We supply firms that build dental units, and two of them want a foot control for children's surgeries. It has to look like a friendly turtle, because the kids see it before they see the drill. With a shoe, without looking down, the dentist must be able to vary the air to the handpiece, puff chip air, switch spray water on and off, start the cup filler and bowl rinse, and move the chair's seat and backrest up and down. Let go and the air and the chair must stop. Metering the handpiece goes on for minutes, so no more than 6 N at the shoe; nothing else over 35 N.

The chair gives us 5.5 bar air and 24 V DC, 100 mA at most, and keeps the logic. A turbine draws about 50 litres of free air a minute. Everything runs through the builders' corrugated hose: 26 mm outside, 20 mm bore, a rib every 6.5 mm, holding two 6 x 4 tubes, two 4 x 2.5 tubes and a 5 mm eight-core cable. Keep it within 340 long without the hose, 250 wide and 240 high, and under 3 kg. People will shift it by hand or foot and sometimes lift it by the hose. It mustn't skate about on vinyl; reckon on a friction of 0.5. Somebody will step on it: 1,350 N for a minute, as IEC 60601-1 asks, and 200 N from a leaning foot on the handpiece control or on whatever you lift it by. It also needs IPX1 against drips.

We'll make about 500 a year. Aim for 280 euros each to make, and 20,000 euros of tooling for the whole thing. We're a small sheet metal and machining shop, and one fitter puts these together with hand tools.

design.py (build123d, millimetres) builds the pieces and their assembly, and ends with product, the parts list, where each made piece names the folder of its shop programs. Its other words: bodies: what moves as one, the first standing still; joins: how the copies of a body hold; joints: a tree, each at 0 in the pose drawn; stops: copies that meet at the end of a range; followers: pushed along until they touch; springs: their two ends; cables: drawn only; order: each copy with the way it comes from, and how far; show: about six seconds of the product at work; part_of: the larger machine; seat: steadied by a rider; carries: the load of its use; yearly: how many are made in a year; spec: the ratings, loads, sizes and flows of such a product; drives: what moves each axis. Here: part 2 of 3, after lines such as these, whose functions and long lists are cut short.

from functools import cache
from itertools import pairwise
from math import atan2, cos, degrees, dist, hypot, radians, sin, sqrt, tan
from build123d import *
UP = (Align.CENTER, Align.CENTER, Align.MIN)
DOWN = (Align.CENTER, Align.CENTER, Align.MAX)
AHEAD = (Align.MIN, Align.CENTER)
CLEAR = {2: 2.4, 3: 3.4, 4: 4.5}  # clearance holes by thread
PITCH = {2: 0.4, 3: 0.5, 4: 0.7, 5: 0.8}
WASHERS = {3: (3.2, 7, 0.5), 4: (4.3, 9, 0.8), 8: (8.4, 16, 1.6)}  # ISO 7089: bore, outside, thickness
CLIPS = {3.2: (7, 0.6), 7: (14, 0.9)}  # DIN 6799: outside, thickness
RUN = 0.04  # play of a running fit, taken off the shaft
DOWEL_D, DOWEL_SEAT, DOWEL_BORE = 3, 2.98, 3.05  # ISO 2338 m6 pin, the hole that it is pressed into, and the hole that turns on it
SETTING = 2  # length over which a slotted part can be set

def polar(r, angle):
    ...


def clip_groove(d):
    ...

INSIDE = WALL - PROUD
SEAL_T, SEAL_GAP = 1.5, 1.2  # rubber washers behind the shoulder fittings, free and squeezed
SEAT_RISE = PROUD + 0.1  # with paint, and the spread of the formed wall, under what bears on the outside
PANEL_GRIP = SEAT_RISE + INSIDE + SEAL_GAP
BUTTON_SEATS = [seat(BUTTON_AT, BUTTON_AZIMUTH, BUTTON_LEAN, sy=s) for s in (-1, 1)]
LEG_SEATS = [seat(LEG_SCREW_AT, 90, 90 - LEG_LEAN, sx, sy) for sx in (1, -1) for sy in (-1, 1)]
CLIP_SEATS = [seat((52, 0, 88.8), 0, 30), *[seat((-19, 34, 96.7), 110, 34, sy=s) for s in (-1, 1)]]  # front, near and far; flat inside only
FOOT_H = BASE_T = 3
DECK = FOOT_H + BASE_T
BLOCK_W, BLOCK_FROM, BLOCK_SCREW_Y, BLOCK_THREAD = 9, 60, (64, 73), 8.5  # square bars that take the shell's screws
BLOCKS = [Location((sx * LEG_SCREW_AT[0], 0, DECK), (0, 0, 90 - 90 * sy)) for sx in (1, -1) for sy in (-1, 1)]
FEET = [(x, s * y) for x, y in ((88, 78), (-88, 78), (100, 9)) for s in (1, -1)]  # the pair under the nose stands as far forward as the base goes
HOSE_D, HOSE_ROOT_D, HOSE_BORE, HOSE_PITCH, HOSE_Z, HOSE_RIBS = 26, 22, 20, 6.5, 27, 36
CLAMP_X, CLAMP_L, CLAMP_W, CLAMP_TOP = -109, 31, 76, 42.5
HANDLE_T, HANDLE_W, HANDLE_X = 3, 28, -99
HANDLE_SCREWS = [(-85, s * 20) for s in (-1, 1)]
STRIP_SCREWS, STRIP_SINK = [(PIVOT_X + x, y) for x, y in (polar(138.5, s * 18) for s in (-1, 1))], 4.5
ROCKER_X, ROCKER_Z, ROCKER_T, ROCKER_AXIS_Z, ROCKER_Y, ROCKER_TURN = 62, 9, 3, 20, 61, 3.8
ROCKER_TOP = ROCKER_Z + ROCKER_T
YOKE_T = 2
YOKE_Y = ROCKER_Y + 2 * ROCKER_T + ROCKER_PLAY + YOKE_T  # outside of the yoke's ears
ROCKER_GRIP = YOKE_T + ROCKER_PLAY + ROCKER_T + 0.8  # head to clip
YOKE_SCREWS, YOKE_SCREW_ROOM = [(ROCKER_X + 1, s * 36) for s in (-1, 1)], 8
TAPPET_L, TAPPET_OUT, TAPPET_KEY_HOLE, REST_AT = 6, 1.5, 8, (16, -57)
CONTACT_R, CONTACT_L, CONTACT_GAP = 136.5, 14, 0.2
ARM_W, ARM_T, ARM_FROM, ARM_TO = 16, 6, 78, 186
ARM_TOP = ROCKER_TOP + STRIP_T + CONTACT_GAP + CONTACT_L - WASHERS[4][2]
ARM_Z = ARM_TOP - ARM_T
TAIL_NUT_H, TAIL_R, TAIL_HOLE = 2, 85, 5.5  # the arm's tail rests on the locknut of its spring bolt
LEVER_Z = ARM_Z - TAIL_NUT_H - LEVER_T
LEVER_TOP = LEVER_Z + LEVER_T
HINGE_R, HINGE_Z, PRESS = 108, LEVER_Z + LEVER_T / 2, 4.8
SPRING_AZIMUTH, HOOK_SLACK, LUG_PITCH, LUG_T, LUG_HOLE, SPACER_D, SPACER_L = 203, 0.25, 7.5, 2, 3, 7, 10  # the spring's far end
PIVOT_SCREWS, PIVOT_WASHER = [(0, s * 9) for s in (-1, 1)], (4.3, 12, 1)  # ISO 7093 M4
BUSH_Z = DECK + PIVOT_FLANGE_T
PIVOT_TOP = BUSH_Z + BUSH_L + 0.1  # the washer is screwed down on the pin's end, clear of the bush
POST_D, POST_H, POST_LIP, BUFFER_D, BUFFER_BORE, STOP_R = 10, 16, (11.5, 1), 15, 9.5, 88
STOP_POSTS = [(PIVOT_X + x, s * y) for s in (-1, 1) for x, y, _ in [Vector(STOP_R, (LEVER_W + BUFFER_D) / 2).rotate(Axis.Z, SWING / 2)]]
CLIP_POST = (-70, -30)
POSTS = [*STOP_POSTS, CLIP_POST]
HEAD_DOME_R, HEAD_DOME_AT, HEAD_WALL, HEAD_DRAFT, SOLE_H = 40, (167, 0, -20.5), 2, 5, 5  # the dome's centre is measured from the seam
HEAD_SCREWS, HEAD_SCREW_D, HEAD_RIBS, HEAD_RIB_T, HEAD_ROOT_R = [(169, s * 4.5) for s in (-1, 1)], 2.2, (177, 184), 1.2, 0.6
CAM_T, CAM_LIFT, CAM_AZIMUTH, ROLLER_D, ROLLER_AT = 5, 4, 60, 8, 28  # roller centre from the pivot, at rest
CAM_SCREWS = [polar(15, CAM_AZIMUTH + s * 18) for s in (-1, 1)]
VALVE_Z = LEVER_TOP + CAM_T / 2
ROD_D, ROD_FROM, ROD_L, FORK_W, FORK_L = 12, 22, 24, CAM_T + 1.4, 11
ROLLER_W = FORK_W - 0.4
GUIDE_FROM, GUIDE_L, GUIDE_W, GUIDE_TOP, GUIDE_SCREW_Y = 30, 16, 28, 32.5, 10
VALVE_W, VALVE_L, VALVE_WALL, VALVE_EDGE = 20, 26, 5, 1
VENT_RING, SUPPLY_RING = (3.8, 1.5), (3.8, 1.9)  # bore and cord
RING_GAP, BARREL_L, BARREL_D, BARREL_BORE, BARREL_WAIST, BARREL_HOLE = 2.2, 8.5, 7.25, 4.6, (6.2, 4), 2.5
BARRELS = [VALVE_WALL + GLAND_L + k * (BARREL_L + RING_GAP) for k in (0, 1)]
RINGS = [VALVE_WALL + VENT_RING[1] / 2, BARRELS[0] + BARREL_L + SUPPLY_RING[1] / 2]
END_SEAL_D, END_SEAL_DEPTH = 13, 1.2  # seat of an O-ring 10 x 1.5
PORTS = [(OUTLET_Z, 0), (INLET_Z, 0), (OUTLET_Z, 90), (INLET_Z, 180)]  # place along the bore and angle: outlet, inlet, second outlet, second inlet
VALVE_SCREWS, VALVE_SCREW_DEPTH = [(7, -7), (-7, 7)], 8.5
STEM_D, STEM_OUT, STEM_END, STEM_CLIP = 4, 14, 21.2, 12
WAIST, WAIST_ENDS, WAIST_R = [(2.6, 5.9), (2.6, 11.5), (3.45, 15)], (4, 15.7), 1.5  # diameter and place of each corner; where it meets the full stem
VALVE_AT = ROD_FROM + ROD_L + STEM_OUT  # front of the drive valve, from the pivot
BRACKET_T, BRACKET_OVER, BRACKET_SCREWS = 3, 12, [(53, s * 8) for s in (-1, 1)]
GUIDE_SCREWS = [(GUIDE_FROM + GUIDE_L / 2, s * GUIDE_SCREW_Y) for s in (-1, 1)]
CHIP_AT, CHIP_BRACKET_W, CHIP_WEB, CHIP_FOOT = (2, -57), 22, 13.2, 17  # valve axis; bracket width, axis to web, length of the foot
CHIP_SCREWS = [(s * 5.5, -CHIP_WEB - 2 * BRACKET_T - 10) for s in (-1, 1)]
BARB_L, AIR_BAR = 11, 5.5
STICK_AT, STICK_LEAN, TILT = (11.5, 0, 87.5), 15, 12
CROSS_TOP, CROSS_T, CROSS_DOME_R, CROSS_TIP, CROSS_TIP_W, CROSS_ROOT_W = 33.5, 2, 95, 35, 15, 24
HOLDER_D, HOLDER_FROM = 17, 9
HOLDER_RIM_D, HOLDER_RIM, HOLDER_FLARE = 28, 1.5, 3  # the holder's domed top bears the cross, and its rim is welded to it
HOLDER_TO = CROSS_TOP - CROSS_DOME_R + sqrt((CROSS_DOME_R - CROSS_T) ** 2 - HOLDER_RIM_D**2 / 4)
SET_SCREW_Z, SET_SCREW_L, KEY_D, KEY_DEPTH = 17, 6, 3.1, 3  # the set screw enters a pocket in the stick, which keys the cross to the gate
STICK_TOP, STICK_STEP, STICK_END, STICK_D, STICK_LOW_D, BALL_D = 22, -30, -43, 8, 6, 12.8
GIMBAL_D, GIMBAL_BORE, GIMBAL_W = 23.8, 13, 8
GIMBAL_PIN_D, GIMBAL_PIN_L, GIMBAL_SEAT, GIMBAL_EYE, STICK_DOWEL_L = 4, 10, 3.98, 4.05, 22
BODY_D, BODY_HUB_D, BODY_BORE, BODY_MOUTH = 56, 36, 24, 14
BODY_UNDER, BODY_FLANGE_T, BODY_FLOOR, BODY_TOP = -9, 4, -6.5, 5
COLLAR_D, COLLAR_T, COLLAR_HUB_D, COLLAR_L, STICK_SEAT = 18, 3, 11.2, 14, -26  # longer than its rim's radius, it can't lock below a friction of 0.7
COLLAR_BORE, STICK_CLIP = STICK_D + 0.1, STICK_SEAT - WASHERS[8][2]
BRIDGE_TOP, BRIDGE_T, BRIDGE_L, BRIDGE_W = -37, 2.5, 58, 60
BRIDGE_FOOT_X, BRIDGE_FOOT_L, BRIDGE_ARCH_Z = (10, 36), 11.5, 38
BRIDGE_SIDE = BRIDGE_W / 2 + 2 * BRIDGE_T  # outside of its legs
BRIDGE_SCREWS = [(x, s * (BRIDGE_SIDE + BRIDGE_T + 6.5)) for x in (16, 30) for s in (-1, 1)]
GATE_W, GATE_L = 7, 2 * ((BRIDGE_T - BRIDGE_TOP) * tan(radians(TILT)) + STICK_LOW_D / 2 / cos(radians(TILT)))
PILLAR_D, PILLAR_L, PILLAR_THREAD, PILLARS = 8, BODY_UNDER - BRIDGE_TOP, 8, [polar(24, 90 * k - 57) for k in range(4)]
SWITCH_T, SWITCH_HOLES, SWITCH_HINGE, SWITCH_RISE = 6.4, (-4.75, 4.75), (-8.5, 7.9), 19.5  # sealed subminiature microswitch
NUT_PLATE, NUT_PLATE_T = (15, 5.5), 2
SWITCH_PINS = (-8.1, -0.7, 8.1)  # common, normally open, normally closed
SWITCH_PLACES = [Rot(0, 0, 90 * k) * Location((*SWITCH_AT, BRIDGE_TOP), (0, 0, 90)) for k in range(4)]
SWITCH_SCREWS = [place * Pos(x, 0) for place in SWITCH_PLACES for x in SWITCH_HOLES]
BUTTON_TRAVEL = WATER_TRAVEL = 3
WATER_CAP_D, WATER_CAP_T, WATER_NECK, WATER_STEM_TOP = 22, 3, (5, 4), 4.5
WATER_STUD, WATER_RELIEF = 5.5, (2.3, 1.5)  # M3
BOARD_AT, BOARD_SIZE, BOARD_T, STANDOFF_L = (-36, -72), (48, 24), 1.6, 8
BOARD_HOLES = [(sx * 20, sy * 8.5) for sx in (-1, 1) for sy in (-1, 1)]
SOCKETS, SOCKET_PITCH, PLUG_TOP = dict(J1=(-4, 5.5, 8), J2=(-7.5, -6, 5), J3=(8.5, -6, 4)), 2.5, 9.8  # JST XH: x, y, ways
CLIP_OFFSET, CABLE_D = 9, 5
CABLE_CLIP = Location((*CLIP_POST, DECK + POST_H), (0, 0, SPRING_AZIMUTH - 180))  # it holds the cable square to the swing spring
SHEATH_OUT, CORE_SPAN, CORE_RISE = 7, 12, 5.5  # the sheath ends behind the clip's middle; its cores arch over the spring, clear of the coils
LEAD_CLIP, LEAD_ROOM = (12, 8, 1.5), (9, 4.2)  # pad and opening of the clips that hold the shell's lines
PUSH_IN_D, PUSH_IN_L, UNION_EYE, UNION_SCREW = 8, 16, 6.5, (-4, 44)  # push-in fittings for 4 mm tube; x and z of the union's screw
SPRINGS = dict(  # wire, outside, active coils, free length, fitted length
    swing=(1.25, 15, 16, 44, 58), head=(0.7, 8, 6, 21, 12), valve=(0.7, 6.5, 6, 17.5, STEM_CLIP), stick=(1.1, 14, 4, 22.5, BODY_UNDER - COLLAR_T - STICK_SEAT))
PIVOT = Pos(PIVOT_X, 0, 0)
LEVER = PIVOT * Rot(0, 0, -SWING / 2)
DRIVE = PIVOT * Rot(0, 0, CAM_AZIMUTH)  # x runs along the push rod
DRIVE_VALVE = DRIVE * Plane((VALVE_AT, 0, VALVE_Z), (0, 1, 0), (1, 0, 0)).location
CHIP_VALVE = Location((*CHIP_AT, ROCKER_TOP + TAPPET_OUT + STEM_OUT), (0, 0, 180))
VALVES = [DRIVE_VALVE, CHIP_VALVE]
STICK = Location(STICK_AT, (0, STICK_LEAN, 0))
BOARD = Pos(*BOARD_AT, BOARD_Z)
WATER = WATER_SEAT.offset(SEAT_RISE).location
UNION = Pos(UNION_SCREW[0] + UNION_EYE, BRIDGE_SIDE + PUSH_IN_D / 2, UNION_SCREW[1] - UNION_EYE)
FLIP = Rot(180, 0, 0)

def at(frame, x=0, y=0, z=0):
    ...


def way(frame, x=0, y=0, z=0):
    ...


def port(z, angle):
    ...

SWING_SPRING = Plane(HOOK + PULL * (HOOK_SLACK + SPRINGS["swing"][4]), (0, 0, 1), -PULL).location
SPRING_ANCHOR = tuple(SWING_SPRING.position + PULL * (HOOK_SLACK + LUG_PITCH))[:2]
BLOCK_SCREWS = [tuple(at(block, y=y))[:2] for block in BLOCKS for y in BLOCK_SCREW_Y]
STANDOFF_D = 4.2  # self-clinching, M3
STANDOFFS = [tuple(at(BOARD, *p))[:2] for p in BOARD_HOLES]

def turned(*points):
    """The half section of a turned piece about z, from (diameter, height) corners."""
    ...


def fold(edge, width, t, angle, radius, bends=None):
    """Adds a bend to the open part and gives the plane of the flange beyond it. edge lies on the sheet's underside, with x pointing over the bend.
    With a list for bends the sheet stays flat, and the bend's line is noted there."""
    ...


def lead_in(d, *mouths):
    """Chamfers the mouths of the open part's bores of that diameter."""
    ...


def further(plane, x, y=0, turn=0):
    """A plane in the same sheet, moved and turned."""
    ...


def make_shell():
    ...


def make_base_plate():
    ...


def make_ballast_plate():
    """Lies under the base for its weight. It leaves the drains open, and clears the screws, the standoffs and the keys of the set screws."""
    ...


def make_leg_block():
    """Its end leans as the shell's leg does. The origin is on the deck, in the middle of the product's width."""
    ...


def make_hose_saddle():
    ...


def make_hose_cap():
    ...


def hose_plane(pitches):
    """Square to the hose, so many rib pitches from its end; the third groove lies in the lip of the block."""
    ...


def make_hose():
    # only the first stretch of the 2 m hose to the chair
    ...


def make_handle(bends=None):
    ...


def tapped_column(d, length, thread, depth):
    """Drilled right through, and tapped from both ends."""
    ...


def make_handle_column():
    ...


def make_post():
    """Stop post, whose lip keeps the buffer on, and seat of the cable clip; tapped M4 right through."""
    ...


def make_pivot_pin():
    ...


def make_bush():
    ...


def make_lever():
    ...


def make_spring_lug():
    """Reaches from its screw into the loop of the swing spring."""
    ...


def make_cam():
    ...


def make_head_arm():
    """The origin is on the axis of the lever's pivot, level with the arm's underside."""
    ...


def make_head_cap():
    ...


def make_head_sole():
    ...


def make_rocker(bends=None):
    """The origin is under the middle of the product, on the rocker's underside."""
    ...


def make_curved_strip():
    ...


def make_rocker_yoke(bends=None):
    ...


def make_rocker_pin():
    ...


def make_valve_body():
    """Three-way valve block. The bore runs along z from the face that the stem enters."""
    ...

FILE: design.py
def make_valve_stem(stock=0):
    """At rest its waist passes under the vent ring and vents the outlet; pushed in, the waist's long cone meters air under the supply ring.
    stock is what the lathe leaves on the diameter for grinding."""
    d, groove, (start, end) = STEM_D - RUN + stock, -STEM_CLIP - clip_groove(3.2), WAIST_ENDS
    with BuildPart() as stem:
        revolve(turned((0, -STEM_OUT), (d - 0.6, -STEM_OUT), (d, 0.3 - STEM_OUT), (d, groove), (3.2, groove), (3.2, -STEM_CLIP), (d, -STEM_CLIP),
                       (d, start), *[(size + stock, z) for size, z in WAIST], (d, end), (d, STEM_END - 1), (d - 1, STEM_END), (0, STEM_END)))
        fillet(stem.edges().filter_by(GeomType.CIRCLE).filter_by_position(Axis.Z, start - 0.1, end + 0.1), WAIST_R)
    return stem.part


def make_valve_barrel():
    """Spaces the O-rings, and leads air from its port to the stem."""
    low, high = ((BARREL_L + s * BARREL_WAIST[1]) / 2 for s in (-1, 1))
    with BuildPart() as barrel:
        revolve(turned((BARREL_BORE, 0), (BARREL_D, 0), (BARREL_D, low), (BARREL_WAIST[0], low), (BARREL_WAIST[0], high), (BARREL_D, high),
                       (BARREL_D, BARREL_L), (BARREL_BORE, BARREL_L)))
        with Locations(Location((0, 0, BARREL_L / 2), (0, 90, 0))):
            Cylinder(BARREL_HOLE / 2, BARREL_D, mode=Mode.SUBTRACT)
    return barrel.part


def make_push_rod():
    """Its fork carries the roller and straddles the cam, which keeps it from turning."""
    d = ROD_D - 0.1
    with BuildPart() as rod:
        revolve(turned((0, 0), (d, 0), (d, ROD_L - 0.5), (d - 1, ROD_L), (0, ROD_L)))
        Box(ROD_D, FORK_W, FORK_L, align=UP, mode=Mode.SUBTRACT)
        with Locations(Location((0, 0, ROLLER_AT - ROD_FROM), (90, 0, 0))):
            Cylinder(DOWEL_SEAT / 2, ROD_D, mode=Mode.SUBTRACT)
    return rod.part


def make_roller():
    with BuildPart() as roller:
        Cylinder(ROLLER_D / 2, ROLLER_W, align=UP)
        Hole(DOWEL_BORE / 2)
        lead_in(DOWEL_BORE, (0, 0, ROLLER_W))
    return roller.part


def make_rod_guide():
    foot = DECK + BRACKET_T
    with BuildPart() as guide:
        Box(GUIDE_L, GUIDE_W, GUIDE_TOP - foot, align=UP)
        with Locations(Location((0, 0, VALVE_Z - foot), (0, 90, 0))):
            Cylinder(ROD_D / 2, GUIDE_L, mode=Mode.SUBTRACT)
        lead_in(ROD_D, *[(s * GUIDE_L / 2, 0, VALVE_Z - foot) for s in (-1, 1)])
        with GridLocations(0, 2 * GUIDE_SCREW_Y, 1, 2):
            Hole(CLEAR[3] / 2)
    return guide.part


def make_drive_bracket(bends=None):
    """Carries the rod guide; its upright closes the drive valve's bore, and its slots set where the valve opens. The origin is under the lever's pivot."""
    root = VALVE_AT + VALVE_L - BRACKET_T
    with BuildPart() as bracket:
        with BuildSketch():
            with Locations((GUIDE_FROM, 0)):
                Rectangle(root - GUIDE_FROM, GUIDE_W - 2, align=AHEAD)
                Rectangle(GUIDE_L, GUIDE_W + 2, align=AHEAD)
            with Locations([*GUIDE_SCREWS, *BRACKET_SCREWS]):
                SlotCenterToCenter(SETTING, CLEAR[3], mode=Mode.SUBTRACT)
        extrude(amount=BRACKET_T)
        upright, axis = fold(Plane((root, 0, 0)), GUIDE_W - 2, BRACKET_T, 90, BRACKET_T, bends), VALVE_Z - DECK - 2 * BRACKET_T
        with BuildSketch(upright) as outline:
            Rectangle(axis + BRACKET_OVER, GUIDE_W - 2, align=AHEAD)
            fillet(outline.vertices().group_by(Axis.X)[-1], 3)
            if bends is None:
                with Locations([(axis + y, x) for x, y in VALVE_SCREWS]):
                    Circle(CLEAR[3] / 2, mode=Mode.SUBTRACT)
        extrude(amount=BRACKET_T)
    return bracket.part


def make_chip_bracket(bends=None):
    """Hangs the chip air valve over the rocker's tail and closes its bore. The origin is on the deck under the valve."""
    t, top = BRACKET_T, CHIP_VALVE.position.Z + VALVE_L - DECK
    root = Plane((0, -CHIP_WEB - 2 * t, 0), (0, 1, 0), (0, 0, 1))
    with BuildPart() as bracket:
        with BuildSketch():
            with Locations((0, root.origin.Y - CHIP_FOOT / 2)):
                Rectangle(CHIP_BRACKET_W, CHIP_FOOT)
            with Locations(CHIP_SCREWS):
                Circle(CLEAR[3] / 2, mode=Mode.SUBTRACT)
        extrude(amount=t)
        web = fold(root, CHIP_BRACKET_W, t, 90, t, bends)
        with BuildSketch(web):
            Rectangle(top - 3 * t, CHIP_BRACKET_W, align=AHEAD)
        extrude(amount=t)
        with BuildSketch(fold(further(web, top - 3 * t), CHIP_BRACKET_W, t, -90, t, bends)) as outline:
            Rectangle(CHIP_WEB - t + BRACKET_OVER, CHIP_BRACKET_W, align=AHEAD)
            fillet(outline.vertices().group_by(Axis.X)[-1], 2)
            if bends is None:
                with Locations([(CHIP_WEB - t - y, x) for x, y in VALVE_SCREWS]):
                    Circle(CLEAR[3] / 2, mode=Mode.SUBTRACT)
        extrude(amount=t)
    return bracket.part


# ---------------------------------------------------------------- joystick
BRIDGE = STICK * Pos(0, 0, BRIDGE_TOP - BRIDGE_T)
UNION_HOLE = BRIDGE.inverse() * Location((UNION_SCREW[0], BRIDGE_SIDE, UNION_SCREW[1]), (-90, 0, 0))


def make_bridge(bends=None):
    """Spans the lever. Its top leans with the stick and has the cross gate; the origin is in the middle of the top's underside."""
    t = BRIDGE_T
    with BuildPart() as bridge:
        with BuildSketch():
            Rectangle(BRIDGE_L, BRIDGE_W)
            for turn in (0, 90):
                SlotOverall(GATE_L, GATE_W, rotation=turn, mode=Mode.SUBTRACT)
            with Locations(PILLARS):
                Circle(CLEAR[3] / 2, mode=Mode.SUBTRACT)
            with Locations([Pos(0, 0, -BRIDGE_TOP) * screw for screw in SWITCH_SCREWS]):
                SlotCenterToCenter(SETTING, CLEAR[2], rotation=90, mode=Mode.SUBTRACT)
        extrude(amount=t)
        for s in (-1, 1):
            leg = fold(Plane((0, s * BRIDGE_W / 2, 0), (0, s, 0), (0, 0, 1)), BRIDGE_L, t, -90, t, bends)

            def on_leg(x, z):
                p = at(BRIDGE.inverse(), x, 0, z)
                return -p.Z - t, -s * p.X

            (rear, front), knee, ankle = BRIDGE_FOOT_X, BRIDGE_ARCH_Z, DECK + 2 * t
            corners = [(0, s * BRIDGE_L / 2), (9, s * BRIDGE_L / 2), on_leg(-10, knee + 2), on_leg(rear, knee), on_leg(rear, ankle), on_leg(front, ankle),
                       on_leg(front, ankle + 10), (0, -s * BRIDGE_L / 2)]
            with BuildSketch(leg):
                Polygon(*corners[::s], align=None)
            extrude(amount=t, dir=leg.z_dir)
            foot = fold(further(leg, *on_leg((rear + front) / 2, ankle), -s * STICK_LEAN), front - rear, t, 90, t, bends)
            with BuildSketch(foot) as outline:
                Rectangle(BRIDGE_FOOT_L, front - rear, align=AHEAD)
                fillet(outline.vertices().group_by(Axis.X)[-1], 3)
                with Locations([(y - BRIDGE_SIDE - t, x - (rear + front) / 2) for x, y in BRIDGE_SCREWS if y > 0]):
                    Circle(CLEAR[3] / 2, mode=Mode.SUBTRACT)
            extrude(amount=t)
        if bends is None:
            with Locations(UNION_HOLE):
                Cylinder(1.5, t, align=DOWN, mode=Mode.SUBTRACT)
    return bridge.part


def make_nut_plate():
    with BuildPart() as plate:
        with BuildSketch():
            SlotOverall(*NUT_PLATE)
            with Locations([(x, 0) for x in SWITCH_HOLES]):
                Circle(1, mode=Mode.SUBTRACT)
        extrude(amount=NUT_PLATE_T)
    return plate.part


def make_pillar():
    return tapped_column(PILLAR_D, PILLAR_L, 3, PILLAR_THREAD)


def make_joystick_body():
    flange = BODY_UNDER + BODY_FLANGE_T
    with BuildPart() as body:
        revolve(turned((BODY_MOUTH, BODY_UNDER), (BODY_D, BODY_UNDER), (BODY_D, flange), (BODY_HUB_D, flange), (BODY_HUB_D, BODY_TOP - 1), (BODY_HUB_D - 2, BODY_TOP),
                       (BODY_BORE + 1, BODY_TOP), (BODY_BORE, BODY_TOP - 0.5), (BODY_BORE, BODY_FLOOR), (BODY_MOUTH, BODY_FLOOR)))
        with Locations(PILLARS):
            Hole(CLEAR[3] / 2)
        Cylinder(GIMBAL_PIN_D / 2, BODY_HUB_D, rotation=(90, 0, 0), mode=Mode.SUBTRACT)
    return body.part


def make_gimbal_ring():
    with BuildPart() as ring:
        Sphere(GIMBAL_D / 2, rotation=(0, 0, 45))
        Box(GIMBAL_D, GIMBAL_D, GIMBAL_W, mode=Mode.INTERSECT)
        Hole(GIMBAL_BORE / 2)
        for turn in ((90, 0, 0), (0, 90, 0)):
            Cylinder(GIMBAL_EYE / 2, GIMBAL_D + 1, rotation=turn, mode=Mode.SUBTRACT)
    return ring.part


def make_stick():
    d, low, groove = STICK_D - RUN, STICK_LOW_D, STICK_CLIP - clip_groove(7)
    with BuildPart() as stick:
        revolve(turned((0, STICK_END), (low - 1, STICK_END), (low, STICK_END + 0.5), (low, STICK_STEP - 1), (d, STICK_STEP), (d, groove), (7, groove),
                       (7, STICK_CLIP), (d, STICK_CLIP), (d, STICK_TOP - 0.5), (d - 1, STICK_TOP), (0, STICK_TOP)))
        Sphere(BALL_D / 2, rotation=(0, 0, 90))
        Cylinder(GIMBAL_SEAT / 2, BALL_D + 1, rotation=(0, 90, 0), mode=Mode.SUBTRACT)
        with Locations(Location((KEY_DEPTH - STICK_D / 2, 0, SET_SCREW_Z), (0, -90, 0))):
            Cylinder(KEY_D / 2, KEY_DEPTH, align=UP, mode=Mode.SUBTRACT)
    return stick.part


def make_centring_collar():
    with BuildPart() as collar:
        revolve(turned((COLLAR_BORE, 0), (COLLAR_D, 0), (COLLAR_D, -COLLAR_T), (COLLAR_HUB_D, -COLLAR_T), (COLLAR_HUB_D, 0.5 - COLLAR_L), (COLLAR_HUB_D - 1, -COLLAR_L), (COLLAR_BORE, -COLLAR_L)))
        lead_in(COLLAR_BORE, (0, 0, 0))
    return collar.part


def make_cap_holder():
    rim = HOLDER_TO - HOLDER_RIM
    with BuildPart() as holder:
        revolve(turned((STICK_D, HOLDER_FROM), (HOLDER_D - 1, HOLDER_FROM), (HOLDER_D, HOLDER_FROM + 0.5), (HOLDER_D, rim - HOLDER_FLARE),
                       (HOLDER_RIM_D, rim), (HOLDER_RIM_D, CROSS_TOP), (0, CROSS_TOP), (0, STICK_TOP), (STICK_D, STICK_TOP)))
        with Locations((0, 0, CROSS_TOP - CROSS_DOME_R)):
            Sphere(CROSS_DOME_R - CROSS_T, mode=Mode.INTERSECT)
        lead_in(STICK_D, (0, 0, HOLDER_FROM))
        with Locations(Location((0, 0, SET_SCREW_Z), (0, -90, 0))):
            Cylinder(1.5, HOLDER_D, align=UP, mode=Mode.SUBTRACT)
    return holder.part


def cross_outline():
    lobe = [(CROSS_TIP, -CROSS_TIP_W / 2), (CROSS_TIP, CROSS_TIP_W / 2), (CROSS_ROOT_W / 2, CROSS_ROOT_W / 2)]
    with BuildSketch() as cross:
        Polygon(*[Vector(p).rotate(Axis.Z, 90 * k) for k in range(4) for p in lobe], align=None)
        fillet(cross.vertices().sort_by_distance((0, 0))[:4], 10)
        fillet(cross.vertices().sort_by_distance((0, 0))[-8:], 8.5)
    return cross.sketch


def make_cross_cap():
    """The origin is the top of its crown."""
    with BuildPart() as cap:
        extrude(cross_outline(), -12)
        with Locations((0, 0, -CROSS_DOME_R)):
            Sphere(CROSS_DOME_R, rotation=(0, 90, 0), mode=Mode.INTERSECT)
            Sphere(CROSS_DOME_R - CROSS_T, rotation=(0, 90, 0), mode=Mode.SUBTRACT)
    return cap.part


def make_water_cap():
    """The origin is the shoulder that seats on the valve's stem."""
    (neck, under), (core, relief), top = WATER_NECK, WATER_RELIEF, WATER_NECK[1] + WATER_CAP_T
    with BuildPart() as cap:
        revolve(turned((0, -WATER_STUD), (2.2, -WATER_STUD), (3, 0.4 - WATER_STUD), (3, -relief), (core, -relief), (core, 0), (neck, 0),
                       (neck, under), (WATER_CAP_D, under), (WATER_CAP_D, top), (0, top)))
        fillet(cap.edges().filter_by(GeomType.CIRCLE).group_by(Axis.Z)[-1], 1.5)
    return cap.part


# ---------------------------------------------------------------- board and springs
def make_connector_board():
    with BuildPart() as board:
        with BuildSketch():
            RectangleRounded(*BOARD_SIZE, 2)
            with Locations(BOARD_HOLES):
                Circle(1.6, mode=Mode.SUBTRACT)
        extrude(amount=BOARD_T)
    return board.part


def make_ring(bore, outside, height):
    """A washer, a sleeve, or a coil spring at its fitted length."""
    with BuildPart() as ring:
        Cylinder(outside / 2, height, align=UP)
        Hole(bore / 2)
    return ring.part


def make_spring(name):
    wire, outside, _, _, fitted = SPRINGS[name]
    return make_ring(outside - 2 * wire, outside, fitted)


def make_swing_spring():
    return make_spring("swing")


def make_head_spring():
    return make_spring("head")


def make_valve_spring():
    return make_spring("valve")


def make_stick_spring():
    return make_spring("stick")


# ---------------------------------------------------------------- bought parts
def hexagon(af, z, height, mode=Mode.ADD):
    extrude(Face(Wire.make_polygon([(*polar(af / sqrt(3), 60 * k), z) for k in range(6)])), height, dir=(0, 0, 1), mode=mode)


def shank(d, length):
    return (0, -length), (0.76 * d, -length), (d, 0.12 * d - length), (d, 0)


def make_button_screw(d, length):
    """ISO 7380"""
    with BuildPart() as screw:
        revolve(turned(*shank(d, length), (1.9 * d, 0), (1.9 * d, 0.08 * d), (1.7 * d, 0.22 * d), (1.3 * d, 0.42 * d), (0.8 * d, 0.55 * d), (0, 0.55 * d)))
        hexagon(0.62 * d, 0.2 * d, d, Mode.SUBTRACT)
    return screw.part


def make_pan_screw(d, length, tapping=False):
    """ISO 7045, or a tapping screw, with a cross recess"""
    head, high = (1.9 * d, 0.83 * d) if tapping else (2 * d, 0.775 * d)
    tip = ((0, -length), (0.2 * d, -length), (d, 0.8 * d - length), (d, 0)) if tapping else shank(d, length)
    with BuildPart() as screw:
        revolve(turned(*tip, (head, 0), (head, 0.45 * high), (0.85 * head, 0.8 * high), (0.6 * head, high), (0, high)))
        with Locations((0, 0, high)):
            for turn in (0, 90):
                Box(d, 0.22 * d, 1.2 * high, rotation=(0, 0, turn), mode=Mode.SUBTRACT)
    return screw.part


def make_cap_screw(d, length):
    """ISO 4762"""
    head = {2: 3.8, 4: 7}[d]
    with BuildPart() as screw:
        revolve(turned(*shank(d, length), (head, 0), (head, 0.9 * d), (0.9 * head, d), (0, d)))
        hexagon(0.75 * d, 0.45 * d, d, Mode.SUBTRACT)
    return screw.part


def make_countersunk_screw(d, length):
    """ISO 10642"""
    with BuildPart() as screw:
        revolve(turned(*shank(d, length)[:3], (d, -0.62 * d), (2.24 * d, 0), (0, 0)))
        hexagon(0.6 * d, -0.4 * d, d, Mode.SUBTRACT)
    return screw.part


def make_set_screw(d, length):
    """ISO 4026"""
    with BuildPart() as screw:
        revolve(turned(*shank(d, length), (0, 0)))
        hexagon(0.5 * d, -0.5 * d, d, Mode.SUBTRACT)
    return screw.part


def make_nut(d, af, height):
    with BuildPart() as nut:
        hexagon(af, 0, height)
        Hole(d / 2)
    return nut.part


def make_dowel(d, length):
    """ISO 2338"""
    with BuildPart() as dowel:
        Cylinder(d / 2, length, align=UP)
        chamfer(dowel.edges().filter_by(GeomType.CIRCLE), 0.1 * d)
    return dowel.part


def make_grooved_pin(d, length):
    """ISO 8741: the grooves at z = 0 raise three ridges that bite into the hole."""
    with BuildPart() as pin:
        # the ridges are drawn as a shallow cone
        revolve(turned((0, 0), (d + 0.08, 0), (d, length / 2), (d, length - 0.3), (d - 0.6, length), (0, length)))
    return pin.part


def make_e_clip(groove):
    outside, t = CLIPS[groove]
    with BuildPart() as clip:
        with BuildSketch():
            Circle(outside / 2)
            Circle(groove / 2, mode=Mode.SUBTRACT)
            Rectangle(outside, 0.8 * groove, align=AHEAD, mode=Mode.SUBTRACT)
        extrude(amount=t)
    return clip.part


def make_o_ring(bore, cord):
    with BuildPart() as ring:
        Torus((bore + cord) / 2, cord / 2)
    return ring.part


def make_foot(d=15):
    with BuildPart() as foot:
        Cone(0.42 * d, d / 2, FOOT_H, align=DOWN)
    return foot.part


def make_barb(tube):
    """M5 hose barb with its clamp sleeve pushed home; without a tube, the blanking plug."""
    with BuildPart() as barb:
        hexagon(7, 0, 3 if tube else 2)
        Cylinder(2.5, 3.5, align=DOWN)
        if tube:
            revolve(turned((0, 3), (tube + 1, 3), (tube + 1, BARB_L - 1), (tube + 0.4, BARB_L), (0, BARB_L)))
            Hole(0.25 * tube)
    return barb.part


def make_push_in_fitting():
    with BuildPart() as fitting:
        hexagon(PUSH_IN_D, 0, 5)
        revolve(turned((0, -3.5), (5, -3.5), (5, 0), (PUSH_IN_D - 0.2, 0), (PUSH_IN_D - 0.2, PUSH_IN_L - 2), (6, PUSH_IN_L - 2), (6, PUSH_IN_L - 1),
                       (PUSH_IN_D, PUSH_IN_L - 1), (PUSH_IN_D, PUSH_IN_L), (0, PUSH_IN_L)))
        Hole(1.25)
    return fitting.part


UNION_PORTS = [Location(), Rot(0, -90, 0)]  # up and to the rear


def make_elbow_union():
    """Push-in at both ends, with an eye for an M3 screw in its corner."""
    with BuildPart() as union:
        Box(PUSH_IN_D, PUSH_IN_D, PUSH_IN_D)
        with Locations(UNION_PORTS):
            Cylinder(PUSH_IN_D / 2 - 0.1, PUSH_IN_L, align=UP)
        with BuildSketch(Plane.XZ):
            with Locations((-UNION_EYE, UNION_EYE)):
                Circle(3.5)
                Circle(1.6, mode=Mode.SUBTRACT)
        extrude(amount=PUSH_IN_D / 2, both=True)
        with Locations(UNION_PORTS):
            Cylinder(1.25, PUSH_IN_L, align=UP, mode=Mode.SUBTRACT)
    return union.part


def make_switch_body():
    with BuildPart() as switch:
        with BuildSketch():
            with Locations((0, 2.2)):
                Rectangle(19.8, 10.2)
            with Locations([(x, 0) for x in SWITCH_HOLES]):
                Circle(1.15, mode=Mode.SUBTRACT)
        extrude(amount=SWITCH_T)
        with Locations([(x, -2.9, SWITCH_T / 2) for x in SWITCH_PINS]):
            Box(0.5, 3.5, 2, align=(Align.CENTER, Align.MAX, Align.CENTER))
        for z in (0.3, SWITCH_T - 1.3):
            with Locations((*SWITCH_HINGE, z)):
                Cylinder(1, 1, align=UP)
    return switch.part


def make_switch_lever():
    with BuildPart() as lever:
        with BuildSketch(Plane.XY.offset(1.35)):
            with Locations(Location(SWITCH_HINGE, SWITCH_RISE)):
                Rectangle(16.5, 0.4, align=AHEAD)
                Circle(0.55)
        extrude(amount=SWITCH_T - 2.7)
    return lever.part


def make_button_body():
    """16 mm stainless push button; z = 0 is the panel's face."""
    with BuildPart() as button:
        revolve(turned((0, -19), (14, -19), (14, -13), (16, -13), (16, 0), (18, 0), (18, 0.6), (13.6, 1.8), (12.2, 1.8), (12.2, -5), (0, -5)))
        with Locations([(x, 0, -19) for x in (-4, 0, 4)]):
            Box(0.5, 2.8, 5, align=DOWN)
        with Locations((0, 4, 0)):
            Hole(0.6)  # sealed at the front only: it breathes through its back
    return button.part


def make_button_plunger():
    with BuildPart() as plunger:
        revolve(turned((0, BUTTON_TRAVEL - 5), (12.1, BUTTON_TRAVEL - 5), (12.1, 1.7), (11.3, 2.1), (0, 2.1)))
    return plunger.part


WATER_BARBS = [Rot(0, 0, -20) * Location((-7, s * 4.5, -15), (0, -90, 0)) for s in (-1, 1)]  # outlet, inlet


def make_water_valve():
    """Panel-mounting three-way valve, push on and push off; z = 0 is the panel's face."""
    neck, under = WATER_NECK[0] + 0.1, -PANEL_GRIP
    with BuildPart() as valve:
        revolve(turned((0, -20), (18, -20), (18, under), (12, under), (12, 3.5), (neck, 3.5), (neck, -6), (0, -6)))
        with Locations(WATER_BARBS):
            Cylinder(2.5, BARB_L, align=UP)
    return valve.part


def make_water_stem():
    with BuildPart() as stem:
        revolve(turned((0, WATER_TRAVEL - 6), (WATER_NECK[0], WATER_TRAVEL - 6), (WATER_NECK[0], WATER_STEM_TOP), (3, WATER_STEM_TOP), (3, -2), (0, -2)))
    return stem.part


def make_socket(ways):
    with BuildPart() as socket:
        Box((ways + 1) * SOCKET_PITCH - 0.1, 5.8, 7, align=UP)
        with Locations((0, 0, 2)):
            Box(ways * SOCKET_PITCH + 0.8, 4.2, 5, align=UP, mode=Mode.SUBTRACT)
            with GridLocations((ways - 1) * SOCKET_PITCH, 0, 2, 1):
                Box(1, 3, 5, align=(Align.CENTER, Align.MIN, Align.MIN), mode=Mode.SUBTRACT)
    return socket.part


def make_plug(ways):
    with BuildPart() as plug:
        with Locations((0, 0, 2)):
            Box(ways * SOCKET_PITCH + 0.8, 4.24, PLUG_TOP - 2, align=UP)
            with GridLocations((ways - 1) * SOCKET_PITCH, 0, 2, 1):
                Box(0.8, 2.9, PLUG_TOP - 2, align=(Align.CENTER, Align.MIN, Align.MIN))  # keys
    return plug.part


def make_cable_clip():
    outside = CABLE_D / 2 + 1
    with BuildPart() as clip:
        with BuildSketch(Plane.XZ):
            with Locations((-4.5, 0)):
                Rectangle(CLIP_OFFSET + 4.5, 2, align=Align.MIN)
            with Locations((CLIP_OFFSET, outside)):
                Circle(outside)
                Circle(CABLE_D / 2, mode=Mode.SUBTRACT)
        extrude(amount=4.5, both=True)
        Hole(2.15)
    return clip.part


def make_lead_clip():
    """Stuck on at z = 0; the leads run along y under its tongue."""
    (*pad, t), (wide, high) = LEAD_CLIP, LEAD_ROOM
    with BuildPart() as clip:
        with BuildSketch():
            RectangleRounded(*pad, 2)
        extrude(amount=-t)
        with BuildSketch(Plane.XZ):
            with Locations((0, -t)):
                Rectangle(wide + 2, high + 1, align=(Align.CENTER, Align.MAX))
                Rectangle(wide, high, align=(Align.CENTER, Align.MAX), mode=Mode.SUBTRACT)
                Rectangle(wide, 1, align=(Align.MAX, Align.MAX), mode=Mode.SUBTRACT)
        extrude(amount=pad[1] / 4, both=True)
    return clip.part


# ---------------------------------------------------------------- assembly
ROCKER_PINS = [Location((ROCKER_X, s * YOKE_Y, ROCKER_AXIS_Z), (s * 90, 0, 0)) for s in (-1, 1)]
SOCKET_PLACES = {name: BOARD * Pos(x, y, BOARD_T) for name, (x, y, _) in SOCKETS.items()}
BUTTONS = [s.offset(SEAT_RISE).location for s in BUTTON_SEATS]
LEGS = [s.offset(SEAT_RISE).location for s in LEG_SEATS]
LEAD_CLIPS = [s.offset(-INSIDE).location for s in CLIP_SEATS]
TAIL_TOP = ARM_TOP + SPRINGS["head"][4]
ROD = DRIVE_VALVE * Pos(0, 0, ROD_FROM - VALVE_AT)
ROLLER = DRIVE * Pos(ROLLER_AT, 0, VALVE_Z)
CLAMP = Pos(CLAMP_X, 0, HOSE_Z)

if __name__ == "__main__":
    m3, m4 = ({length: make_button_screw(d, length) for length in lengths} for d, lengths in ((3, (5, 6, 8, 10, 12, 16, 30)), (4, (8, 10, 12, CONTACT_L))))
    washer = {d: make_ring(*size) for d, size in WASHERS.items()}
    post, pillar, rocker_pin, clip, barb4, barb6 = make_post(), make_pillar(), make_rocker_pin(), make_e_clip(3.2), make_barb(4), make_barb(6)
    valve_body, valve_stem, barrel, valve_spring = make_valve_body(), make_valve_stem(), make_valve_barrel(), make_valve_spring()
    assembly = Compound(children=[
        Location((0, 0, FOOT_H)) * make_base_plate(),  # Base plate-1
        Location((0, 0, FOOT_H)) * make_ballast_plate(),  # Ballast plate-1
        *[Pos(x, y, FOOT_H) * make_foot() for x, y in FEET],  # Foot
        Location() * make_shell(),  # Shell-1
        *[block * make_leg_block() for block in BLOCKS],  # Leg block
        *[Pos(x, y, DECK + BLOCK_W) * m3[12] for x, y in BLOCK_SCREWS],  # Block screw
        *[leg * washer[4] for leg in LEGS],  # Washer M4
        *[leg * Pos(0, 0, WASHERS[4][2]) * make_pan_screw(4, 12) for leg in LEGS],  # Shell screw
        CLAMP * make_hose_saddle(),  # Hose saddle-1
        CLAMP * make_hose_cap(),  # Hose cap-1
        CLAMP * make_hose(),  # Hose-1
        Location((HANDLE_X, 0, CLAMP_TOP)) * make_handle(),  # Handle-1
        *[Pos(x, y, DECK) * make_handle_column() for x, y in HANDLE_SCREWS],  # Handle column
        *[Pos(x, y, FOOT_H) * FLIP * m4[10] for x, y in HANDLE_SCREWS],  # Column screw
        *[Pos(x, y, CLAMP_TOP + HANDLE_T) * washer[4] for x, y in HANDLE_SCREWS],  # Handle washer
        *[Pos(x, y, CLAMP_TOP + HANDLE_T + WASHERS[4][2]) * m4[12] for x, y in HANDLE_SCREWS],  # Handle screw
        *[Pos(x, y, DECK) * post for x, y in POSTS],  # Post
        *[Pos(x, y, FOOT_H) * FLIP * m4[10] for x, y in POSTS],  # Post screw
        *[Pos(x, y, DECK) * make_ring(BUFFER_BORE, BUFFER_D, POST_H - POST_LIP[1]) for x, y in STOP_POSTS],  # Stop buffer
        PIVOT * Pos(0, 0, DECK) * make_pivot_pin(),  # Pivot pin-1

        *[PIVOT * Pos(x, y, FOOT_H) * FLIP * m4[8] for x, y in PIVOT_SCREWS],  # Pivot screw
        PIVOT * Pos(0, 0, PIVOT_TOP) * make_ring(*PIVOT_WASHER),  # Pivot washer-1
        PIVOT * Pos(0, 0, PIVOT_TOP + PIVOT_WASHER[2]) * m4[8],  # Pivot screw-3
        LEVER * Pos(0, 0, LEVER_Z) * make_lever(),  # Lever-1
        LEVER * Pos(0, 0, BUSH_Z) * make_bush(),  # Bush-1
        LEVER * Pos(0, 0, LEVER_TOP) * make_cam(),  # Cam-1
        *[LEVER * Pos(x, y, LEVER_TOP + CAM_T) * m3[10] for x, y in CAM_SCREWS],  # Cam screw
        SWING_SPRING * make_swing_spring(),  # Swing spring-1
        Location((*SPRING_ANCHOR, DECK)) * make_ring(3.2, SPACER_D, SPACER_L),  # Lug spacer-1
        Location((*SPRING_ANCHOR, DECK + SPACER_L), (0, 0, SPRING_AZIMUTH - 180)) * make_spring_lug(),  # Spring lug-1
        Location((*SPRING_ANCHOR, DECK + SPACER_L + LUG_T)) * washer[3],  # Washer M3-1
        Location((*SPRING_ANCHOR, DECK + SPACER_L + LUG_T + WASHERS[3][2])) * m3[16],  # Lug screw-1
        LEVER * Pos(0, 0, ARM_Z) * make_head_arm(),  # Head arm-1
        LEVER * Location((HINGE_R, ARM_W / 2, HINGE_Z), (90, 0, 0)) * make_dowel(DOWEL_D, ARM_W),  # Head dowel-1
        LEVER * Pos(TAIL_R, 0, LEVER_TOP) * make_nut(4, 7, TAIL_NUT_H),  # Tail nut-1
        LEVER * Pos(TAIL_R, 0, ARM_TOP) * make_head_spring(),  # Head spring-1
        LEVER * Pos(TAIL_R, 0, TAIL_TOP) * washer[4],  # Washer M4-5
        LEVER * Pos(TAIL_R, 0, TAIL_TOP + WASHERS[4][2]) * make_cap_screw(4, 25),  # Spring bolt-1
        LEVER * Pos(CONTACT_R, 0, ARM_TOP) * washer[4],  # Washer M4-6
        LEVER * Pos(CONTACT_R, 0, ARM_TOP + WASHERS[4][2]) * m4[CONTACT_L],  # Contact screw-1
        LEVER * Pos(0, 0, ARM_Z) * make_head_cap(),  # Head cap-1
        LEVER * Pos(0, 0, ARM_Z) * make_head_sole(),  # Head sole-1
        *[LEVER * Pos(r, y, ARM_Z - HEAD_WALL) * FLIP * make_pan_screw(HEAD_SCREW_D, 16, tapping=True) for r, y in HEAD_SCREWS],  # Head screw
        Location((ROCKER_X, 0, DECK)) * make_rocker_yoke(),  # Rocker yoke-1
        *[Pos(x, y, DECK + YOKE_T) * m3[5] for x, y in YOKE_SCREWS],  # Yoke screw
        Location((0, 0, ROCKER_Z)) * make_rocker(),  # Rocker-1
        Location((0, 0, ROCKER_TOP)) * make_curved_strip(),  # Curved strip-1
        *[Pos(x, y, ROCKER_Z) * FLIP * make_countersunk_screw(2, 5) for x, y in STRIP_SCREWS],  # Strip screw
        *[place * rocker_pin for place in ROCKER_PINS],  # Rocker pin
        *[place * Pos(0, 0, ROCKER_GRIP) * clip for place in ROCKER_PINS],  # Rocker clip
        Location((*CHIP_AT, ROCKER_TOP + TAPPET_OUT - TAPPET_L)) * FLIP * make_set_screw(4, TAPPET_L),  # Tappet screw-1
        Location((*REST_AT, ROCKER_Z - TAPPET_L)) * FLIP * make_set_screw(4, TAPPET_L),  # Rest screw-1
        DRIVE * Pos(0, 0, DECK) * make_drive_bracket(),  # Drive bracket-1
        DRIVE * Pos(GUIDE_SCREWS[0][0], 0, DECK + BRACKET_T) * make_rod_guide(),  # Rod guide-1
        *[DRIVE * Pos(x, y, GUIDE_TOP) * washer[3] for x, y in GUIDE_SCREWS],  # Washer M3
        *[DRIVE * Pos(x, y, GUIDE_TOP + WASHERS[3][2]) * m3[30] for x, y in GUIDE_SCREWS],  # Guide screw
        ROD * make_push_rod(),  # Push rod-1
        ROLLER * Pos(0, 0, -ROLLER_W / 2) * make_roller(),  # Roller-1
        ROLLER * Pos(0, 0, -5) * make_dowel(DOWEL_D, 10),  # Roller dowel-1
        Location((*CHIP_AT, DECK)) * make_chip_bracket(),  # Chip bracket-1
        *[DRIVE * Pos(x, y, DECK + BRACKET_T) * m3[6] for x, y in BRACKET_SCREWS],  # Bracket screw
        *[Pos(*CHIP_AT) * Pos(x, y, DECK + BRACKET_T) * m3[6] for x, y in CHIP_SCREWS],  # Bracket screw
        *[valve * valve_body for valve in VALVES],  # Valve body
        *[valve * valve_stem for valve in VALVES],  # Valve stem
        *[valve * Pos(0, 0, -STEM_CLIP) * valve_spring for valve in VALVES],  # Valve spring
        *[valve * Pos(0, 0, -STEM_CLIP - CLIPS[3.2][1]) * clip for valve in VALVES],  # Stem clip
        *[valve * Pos(0, 0, RINGS[0]) * make_o_ring(*VENT_RING) for valve in VALVES],  # Vent O-ring
        *[valve * Pos(0, 0, RINGS[1]) * make_o_ring(*SUPPLY_RING) for valve in VALVES],  # Stem O-ring
        *[valve * Pos(0, 0, z) * barrel for valve in VALVES for z in BARRELS],  # Valve barrel
        *[valve * Pos(0, 0, VALVE_L - END_SEAL_DEPTH / 2) * make_o_ring(10, 1.5) for valve in VALVES],  # End O-ring
        *[valve * Pos(x, y, VALVE_L + BRACKET_T) * m3[10] for valve in VALVES for x, y in VALVE_SCREWS],  # Valve screw
        *[DRIVE_VALVE * port(*p) * barb6 for p in PORTS[:2]],  # Large barb
        DRIVE_VALVE * port(*PORTS[2]) * make_push_in_fitting(),  # Push-in fitting-1
        DRIVE_VALVE * port(*PORTS[3]) * barb4,  # Small barb-1
        *[CHIP_VALVE * port(*p) * barb4 for p in PORTS[:2]],  # Small barb
        *[CHIP_VALVE * port(*p) * make_barb(0) for p in PORTS[2:]],  # Port plug
        BRIDGE * make_bridge(),  # Bridge-1
        *[Pos(x, y, DECK + BRIDGE_T) * m3[6] for x, y in BRIDGE_SCREWS],  # Bridge screw
        UNION * make_elbow_union(),  # Elbow union-1
        BRIDGE * UNION_HOLE * Pos(0, 0, PUSH_IN_D) * m3[12],  # Union screw-1
        *[STICK * place * make_switch_body() for place in SWITCH_PLACES],  # Microswitch
        *[STICK * place * make_switch_lever() for place in SWITCH_PLACES],  # Switch lever
        *[STICK * place * Pos(0, 0, SWITCH_T) * make_nut_plate() for place in SWITCH_PLACES],  # Nut plate
        *[STICK * screw * Pos(0, 0, -BRIDGE_T) * FLIP * make_cap_screw(2, 12) for screw in SWITCH_SCREWS],  # Switch screw
        *[STICK * Pos(x, y, BRIDGE_TOP) * pillar for x, y in PILLARS],  # Pillar
        *[BRIDGE * Pos(x, y) * FLIP * m3[8] for x, y in PILLARS],  # Pillar screw
        STICK * make_joystick_body(),  # Joystick body-1
        *[STICK * Pos(x, y, BODY_UNDER + BODY_FLANGE_T) * m3[10] for x, y in PILLARS],  # Body screw
        STICK * make_gimbal_ring(),  # Gimbal ring-1
        *[STICK * Location((0, s * BODY_HUB_D / 2, 0), (s * 90, 0, 0)) * make_grooved_pin(GIMBAL_PIN_D, GIMBAL_PIN_L) for s in (-1, 1)],  # Gimbal pin
        STICK * make_stick(),  # Stick-1
        STICK * Location((-STICK_DOWEL_L / 2, 0, 0), (0, 90, 0)) * make_dowel(GIMBAL_PIN_D, STICK_DOWEL_L),  # Stick dowel-1
        STICK * Pos(0, 0, BODY_UNDER) * make_centring_collar(),  # Centring collar-1
        STICK * Pos(0, 0, STICK_SEAT) * make_stick_spring(),  # Stick spring-1
        STICK * Pos(0, 0, STICK_CLIP) * washer[8],  # Washer M8-1
        STICK * Pos(0, 0, STICK_CLIP - CLIPS[7][1]) * make_e_clip(7),  # Stick clip-1
        STICK * make_cap_holder(),  # Cap holder-1
        STICK * Location((KEY_DEPTH - STICK_D / 2 - SET_SCREW_L, 0, SET_SCREW_Z), (0, -90, 0)) * make_set_screw(3, SET_SCREW_L),  # Set screw-1
        STICK * Pos(0, 0, CROSS_TOP) * make_cross_cap(),  # Cross cap-1
        *[button * make_button_body() for button in BUTTONS],  # Button
        *[button * make_button_plunger() for button in BUTTONS],  # Button plunger
        *[button * Pos(0, 0, -PANEL_GRIP) * make_ring(16, 20, SEAL_T) for button in BUTTONS],  # Button seal
        *[button * Pos(0, 0, -PANEL_GRIP - 3) * make_nut(16, 19, 3) for button in BUTTONS],  # Button nut
        WATER * make_water_valve(),  # Water valve-1
        WATER * make_water_stem(),  # Water stem-1
        WATER * Pos(0, 0, -PANEL_GRIP) * make_ring(12, 17, SEAL_T),  # Water seal-1
        WATER * make_nut(12, 14, 3),  # Water nut-1
        WATER * Pos(0, 0, WATER_STEM_TOP) * make_water_cap(),  # Water cap-1
        *[place * make_lead_clip() for place in LEAD_CLIPS],  # Lead clip
        *[Pos(x, y, FOOT_H) * make_ring(3, STANDOFF_D, STANDOFF_L) for x, y in STANDOFFS],  # Standoff
        BOARD * make_connector_board(),  # Connector board-1
        *[BOARD * Pos(x, y, BOARD_T) * m3[6] for x, y in BOARD_HOLES],  # Board screw
        SOCKET_PLACES["J1"] * make_socket(8),  # Chair socket-1
        SOCKET_PLACES["J1"] * make_plug(8),  # Chair plug-1
        SOCKET_PLACES["J2"] * make_socket(5),  # Joystick socket-1
        SOCKET_PLACES["J2"] * make_plug(5),  # Joystick plug-1
        SOCKET_PLACES["J3"] * make_socket(4),  # Button socket-1
        SOCKET_PLACES["J3"] * make_plug(4),  # Button plug-1
        CABLE_CLIP * make_cable_clip(),  # Cable clip-1
        Location((*CLIP_POST, DECK + POST_H + 2)) * m4[8],  # Clip screw-1
    ])


# ---------------------------------------------------------------- tubes and wires
def run(d, finish, *points):
    return {"d": d, "finish": finish, "through": [["frame", Vector(p), Vector(w).normalized()] for p, w in points]}


def leaving(frame, z=BARB_L):
    return at(frame, z=z), way(frame, z=1)


def entering(frame, z=BARB_L):
    return at(frame, z=z), way(frame, z=-1)


def down_the_hose(y, z, side=0):
    """From the hose block to the far end of the hose, so far off its axis; side is 1 or -1 for what swings in from that side."""
    spots = [hose_plane(k) for k in (0, 3, 9, 16, 26, HOSE_RIBS - 1)]
    return [((CLAMP_X + CLAMP_L + 6, y + 4 * side, HOSE_Z + z), (-1, -0.6 * side, 0)), *[(CLAMP.position + p.origin + Vector(0, y, z), p.z_dir) for p in spots]]


def pin(socket, n):
    return at(SOCKET_PLACES[socket], (n - 1 - (SOCKETS[socket][2] - 1) / 2) * SOCKET_PITCH, 0, PLUG_TOP)


def core(n):
    """From the end of the cable's sheath, over the swing spring, to the chair plug."""
    end, (x, z), fan = pin("J1", n), polar(1.7, 45 * n), n - 4.5
    return run(WIRE_D, WIRE_COLOURS[n - 1], (at(SHEATH_END, x, 0, z), way(SHEATH_END, 0, -1, 0.4)),
               (at(SHEATH_END, x + fan, -CORE_SPAN, CORE_RISE), way(SHEATH_END, 0.05 * fan, -1)), (end + Vector(-2, 6, 6), (0.4, -1, -0.25)), (end, (0, 0, -1)))


def riser(socket, n, lane):
    """From a plug of the board's outer row, under the chip air tubes, to the near leg of the bridge."""
    start, x = pin(socket, n), -31 + 1.4 * lane
    return [(start, (0, 0, 1)), (start + Vector(0, 8, 9), (0.1, 1, 0.05)), ((x, -50, 32), (0.1, 1, 0.1)), ((x, -41.5, 40), (0, 0, 1))]


def round_the_stick(start, end, z):
    """Along the rim of the bridge's top, from one angle about the stick to another."""
    sign, steps = (1 if end > start else -1), int(abs(end - start) / 40) + 1
    return [(at(STICK, *polar(32, a), z), way(STICK, *polar(1, a + sign * 90))) for a in (start + (end - start) * k / steps for k in range(steps + 1))]


def switch_pin(k, n):
    return STICK * SWITCH_PLACES[k] * Location((SWITCH_PINS[n], -6.4, SWITCH_T / 2), (90, 0, 0))


def switch_wire(k, n, lane):
    """From the joystick plug to tab n of microswitch k."""
    tab = switch_pin(k, n)
    local = at(STICK.inverse() * tab)
    angle = (degrees(atan2(local.Y, local.X)) + 315) % 360 - 315
    near = angle + (22 if angle < -120 else -22)
    ring = round_the_stick(-120 + (-12 if angle < -120 else 12), near, -25 + 1.3 * lane) if abs(near + 120) > 25 else []
    return run(WIRE_D, WIRE_COLOURS[lane], *riser("J2", lane + 1, lane), ((-27 + 1.4 * lane, -39, 60), (0.2, 0.3, 1)), *ring, (tab.position, STICK_DOWN))


def jumper(k):
    """The common, from one microswitch on to the next."""
    a, b = switch_pin(k, 0), switch_pin((k + 1) % 4, 0)
    return run(WIRE_D, WIRE_COLOURS[0], (a.position, STICK_UP), *round_the_stick(90 * k - 5, 90 * k + 40, -27), (b.position, STICK_DOWN))


def clipped(k, across, sense):
    """Through lead clip k of the shell, so far down the slope from its middle."""
    return at(LEAD_CLIPS[k], across, 0, -LEAD_CLIP[2] - LEAD_ROOM[1] / 2), way(LEAD_CLIPS[k], y=sense)


def button_wire(side, n):
    """From the button plug, round the service loop and along the shell to the common or the open contact; the far button's wires cross at the front."""
    lane, tab = 2 * side + n, at(BUTTONS[side], 4 - 4 * n, 0, -24)
    d = 1.4 * (1.5 - lane)
    loop = [((-30 - d, -72, 42), (-0.4, 0.5, 0.8)), ((-58 - 0.5 * d, -61 - d, 41), (-1, 0.3, -0.3)), ((-76 - d, -37, 46), (0, 1, 0.5)),
            ((-64 - 0.6 * d, -13, 67 + 0.6 * d), (0.6, 0.3, 0.8)), ((-39, -19 - d, 86), (0.9, -0.4, 0.4))]
    across = [((10, -39 - d, 81), (1, 0, -0.3)), ((38 + 0.5 * d, -27 - d, 76), (0.6, 0.8, 0.1)), clipped(0, d, 1), ((44 + d, 19, 63), (-0.3, 0.6, -1))]
    rest = across if side else [((10, -39 - d, 80), (1, -0.1, -0.4)), ((27, -41 - d, 60), (0.4, 0, -1))]
    return run(WIRE_D, WIRE_COLOURS[(0, 5, 0, 6)[lane]], (pin("J3", lane + 1), (0, 0, 1)), *loop, clipped(1, d, 1), *rest, (tab, (1, 0.3 * side, -0.6)))


STICK_UP, STICK_DOWN = way(STICK, z=1), way(STICK, z=-1)
WIRE_D, WIRE_COLOURS = 1.2, [f"{colour} plastic" for colour in ("red", "brown", "green", "yellow", "grey", "orange", "blue", "black")]
SHEATH_END = CABLE_CLIP * Pos(CLIP_OFFSET, -SHEATH_OUT, CABLE_D / 2 + 1)
DRIVE_PORTS, CHIP_PORTS = ([valve * port(*p) for p in PORTS] for valve in VALVES)
CABLES = [
    # drive air to the chair, and supply air from it
    run(6, "white plastic", leaving(DRIVE_PORTS[0]), ((-48, 70, 19), (-0.6, -0.5, -0.1)), ((-58, 40, 18), (0, -1, 0.2)), *down_the_hose(3, -5, 1)),
    run(6, "blue plastic", leaving(DRIVE_PORTS[1]), ((-48, 76, 24), (-0.7, -0.7, 0.1)), ((-57, 42, 28), (-0.1, -1, 0)), *down_the_hose(5.5, 2, 1)),
    # Drive air on to the water valve, so that spray runs only with the handpiece; its signal to the union, and on to the chair.
    # The shell's two tubes and its button lead are plugged in while it is held up; its clips keep their loops off the joystick as it comes down.
    run(4, "white plastic", leaving(DRIVE_PORTS[2], PUSH_IN_L), ((-13, 55, 65), (-0.9, -0.4, 0.15)), ((-51, 47, 54), (-0.9, -0.5, -0.4)), ((-68, 19, 60), (0.2, -0.9, 0.8)),
        ((-41, 17, 86), (1, 0.7, 0.4)), clipped(2, 2.1, -1), ((11, 39, 81), (1, 0, -0.4)), ((35, 34, 72), (0.9, -0.2, -0.4)), entering(WATER * WATER_BARBS[1])),
    run(4, "green plastic", leaving(UNION * UNION_PORTS[0], PUSH_IN_L), ((-13, 41, 71), (-1, 0.1, 0.1)), ((-46, 37, 54), (-0.8, -0.6, -0.6)), ((-63, 8, 58), (0.1, -0.8, 0.8)),
        ((-40, 10, 89), (0.8, 0.7, 0.4)), clipped(2, -2.1, -1), ((12, 34, 84), (1, -0.05, -0.35)), ((37, 27, 75), (1, -0.3, -0.5)), entering(WATER * WATER_BARBS[0])),
    run(4, "green plastic", leaving(UNION * UNION_PORTS[1], PUSH_IN_L), ((-35, 35, 38), (-1, -0.5, 0)), ((-52, 13, 37), (-0.65, -0.75, -0.1)), *down_the_hose(0, 6.5)),
    # supply on to the chip air valve, and chip air to the chair
    run(4, "blue plastic", leaving(DRIVE_PORTS[3]), ((37, 48, 35), (0.1, -0.35, 1)), ((19, 47, 58), (-0.9, 0.2, 0.25)), ((-22, 47, 46), (-0.9, -0.4, -0.2)),
        ((-46, 10, 43), (-0.2, -1, 0)), ((-47, -15, 46), (0.05, -1, 0.05)), ((-40, -46, 47), (0.4, -1, 0)), entering(CHIP_PORTS[1])),
    run(4, "yellow plastic", leaving(CHIP_PORTS[0]), ((-37, -50, 38), (-0.6, 0.8, 0)), ((-54, -25, 35), (-0.55, 0.85, -0.1)), *down_the_hose(-5, 4.5, -1)),
    # the eight-core cable through its clip, and its cores
    run(CABLE_D, "grey plastic", *[(at(SHEATH_END, y=y), way(SHEATH_END, y=1)) for y in (0, 12)], *down_the_hose(-5, -3)[1:]),
    *[core(n) for n in range(1, 9)],
    switch_wire(3, 0, 0), *[switch_wire(k, 1, k + 1) for k in range(4)], *[jumper(k) for k in (3, 0, 1)],
    *[button_wire(side, n) for side in (0, 1) for n in (0, 1)],
]


# ---------------------------------------------------------------- product
def copies(name, *numbers):
    return [f"{name}-{n}" for n in numbers or (1,)]


def made(name, material, finish, **more):
    return {name: {"folder": name.lower().replace(" ", "_"), "material": material, "finish": finish, **more}}


def thread(male, d, z0, z1, pitch=None):
    return [{"male": male, "d": d, "pitch": pitch or PITCH[d], "from": [0, 0, z0], "to": [0, 0, z1]}]


def unit(bought, material, finish, grams, **more):
    return {"bought": bought, "material": material, "finish": finish, "grams": grams, **more}


def put(names, side=(0, 0, 1), travel=60, **more):
    return {"put": names if isinstance(names, list) else [names], "from": Vector(side), "travel": travel, **more}


def joint(name, kind, on, moves, frame, axis, span=None, **more):
    return {"name": name, "type": kind, "on": on, "moves": moves, "at": frame.position, "axis": way(frame, *axis), **({"range": span} if span else {}), **more}


def coil(copy, first, second, frame, length):
    return {"copy": copy, "from": [first, at(frame)], "to": [second, at(frame, z=length)]}


def valve_steps(n, frame, bracket, fittings):
    """Stacks valve n and closes it with its bracket."""
    rear, front = way(frame, z=1), way(frame, z=-1)
    return [put(f"Valve body-{n}"),
            *[put(name, rear, 30) for name in (f"Vent O-ring-{n}", f"Valve barrel-{2 * n - 1}", f"Stem O-ring-{n}", f"Valve barrel-{2 * n}")],
            *[put(name, way(frame * port(*p), z=1), 15) for name, p in zip(fittings, PORTS)],
            put(f"End O-ring-{n}", rear, 10),
            put(f"Valve spring-{n}", front, 20), put(f"Valve stem-{n}", front, 45), put(f"Stem clip-{n}", way(frame, x=-1), 12),
            put(bracket, rear, 90), put(copies("Valve screw", 2 * n - 1, 2 * n), rear, 20)]


X, Y, Z = (1, 0, 0), (0, 1, 0), (0, 0, 1)
FOUR, SIX, EIGHT = range(1, 5), range(1, 7), range(1, 9)
BELOW = (0, 0, -1)
STEEL, STRONG_STEEL, STAINLESS, BRASS, ACETAL = "mild steel S235", "structural steel S355", "stainless steel 303", "brass C360", "acetal (POM)"
ALUMINIUM, SHEET_ALUMINIUM = "aluminium 6061-T6", "aluminium 5052-H32"
DIRECTIONS = ["seat up", "backrest up", "seat down", "backrest down"]
BUTTON_UNIT = "stainless push button 16 mm, momentary changeover, IP67, 30 V 0.1 A"
SWITCH_UNIT = "sealed subminiature microswitch with hinge lever, IP67, 30 V 0.1 A"
WATER_UNIT = "panel push-push 3/2 air valve, 10 bar, nose M12 x 0.75, barbs for 4 mm tube"
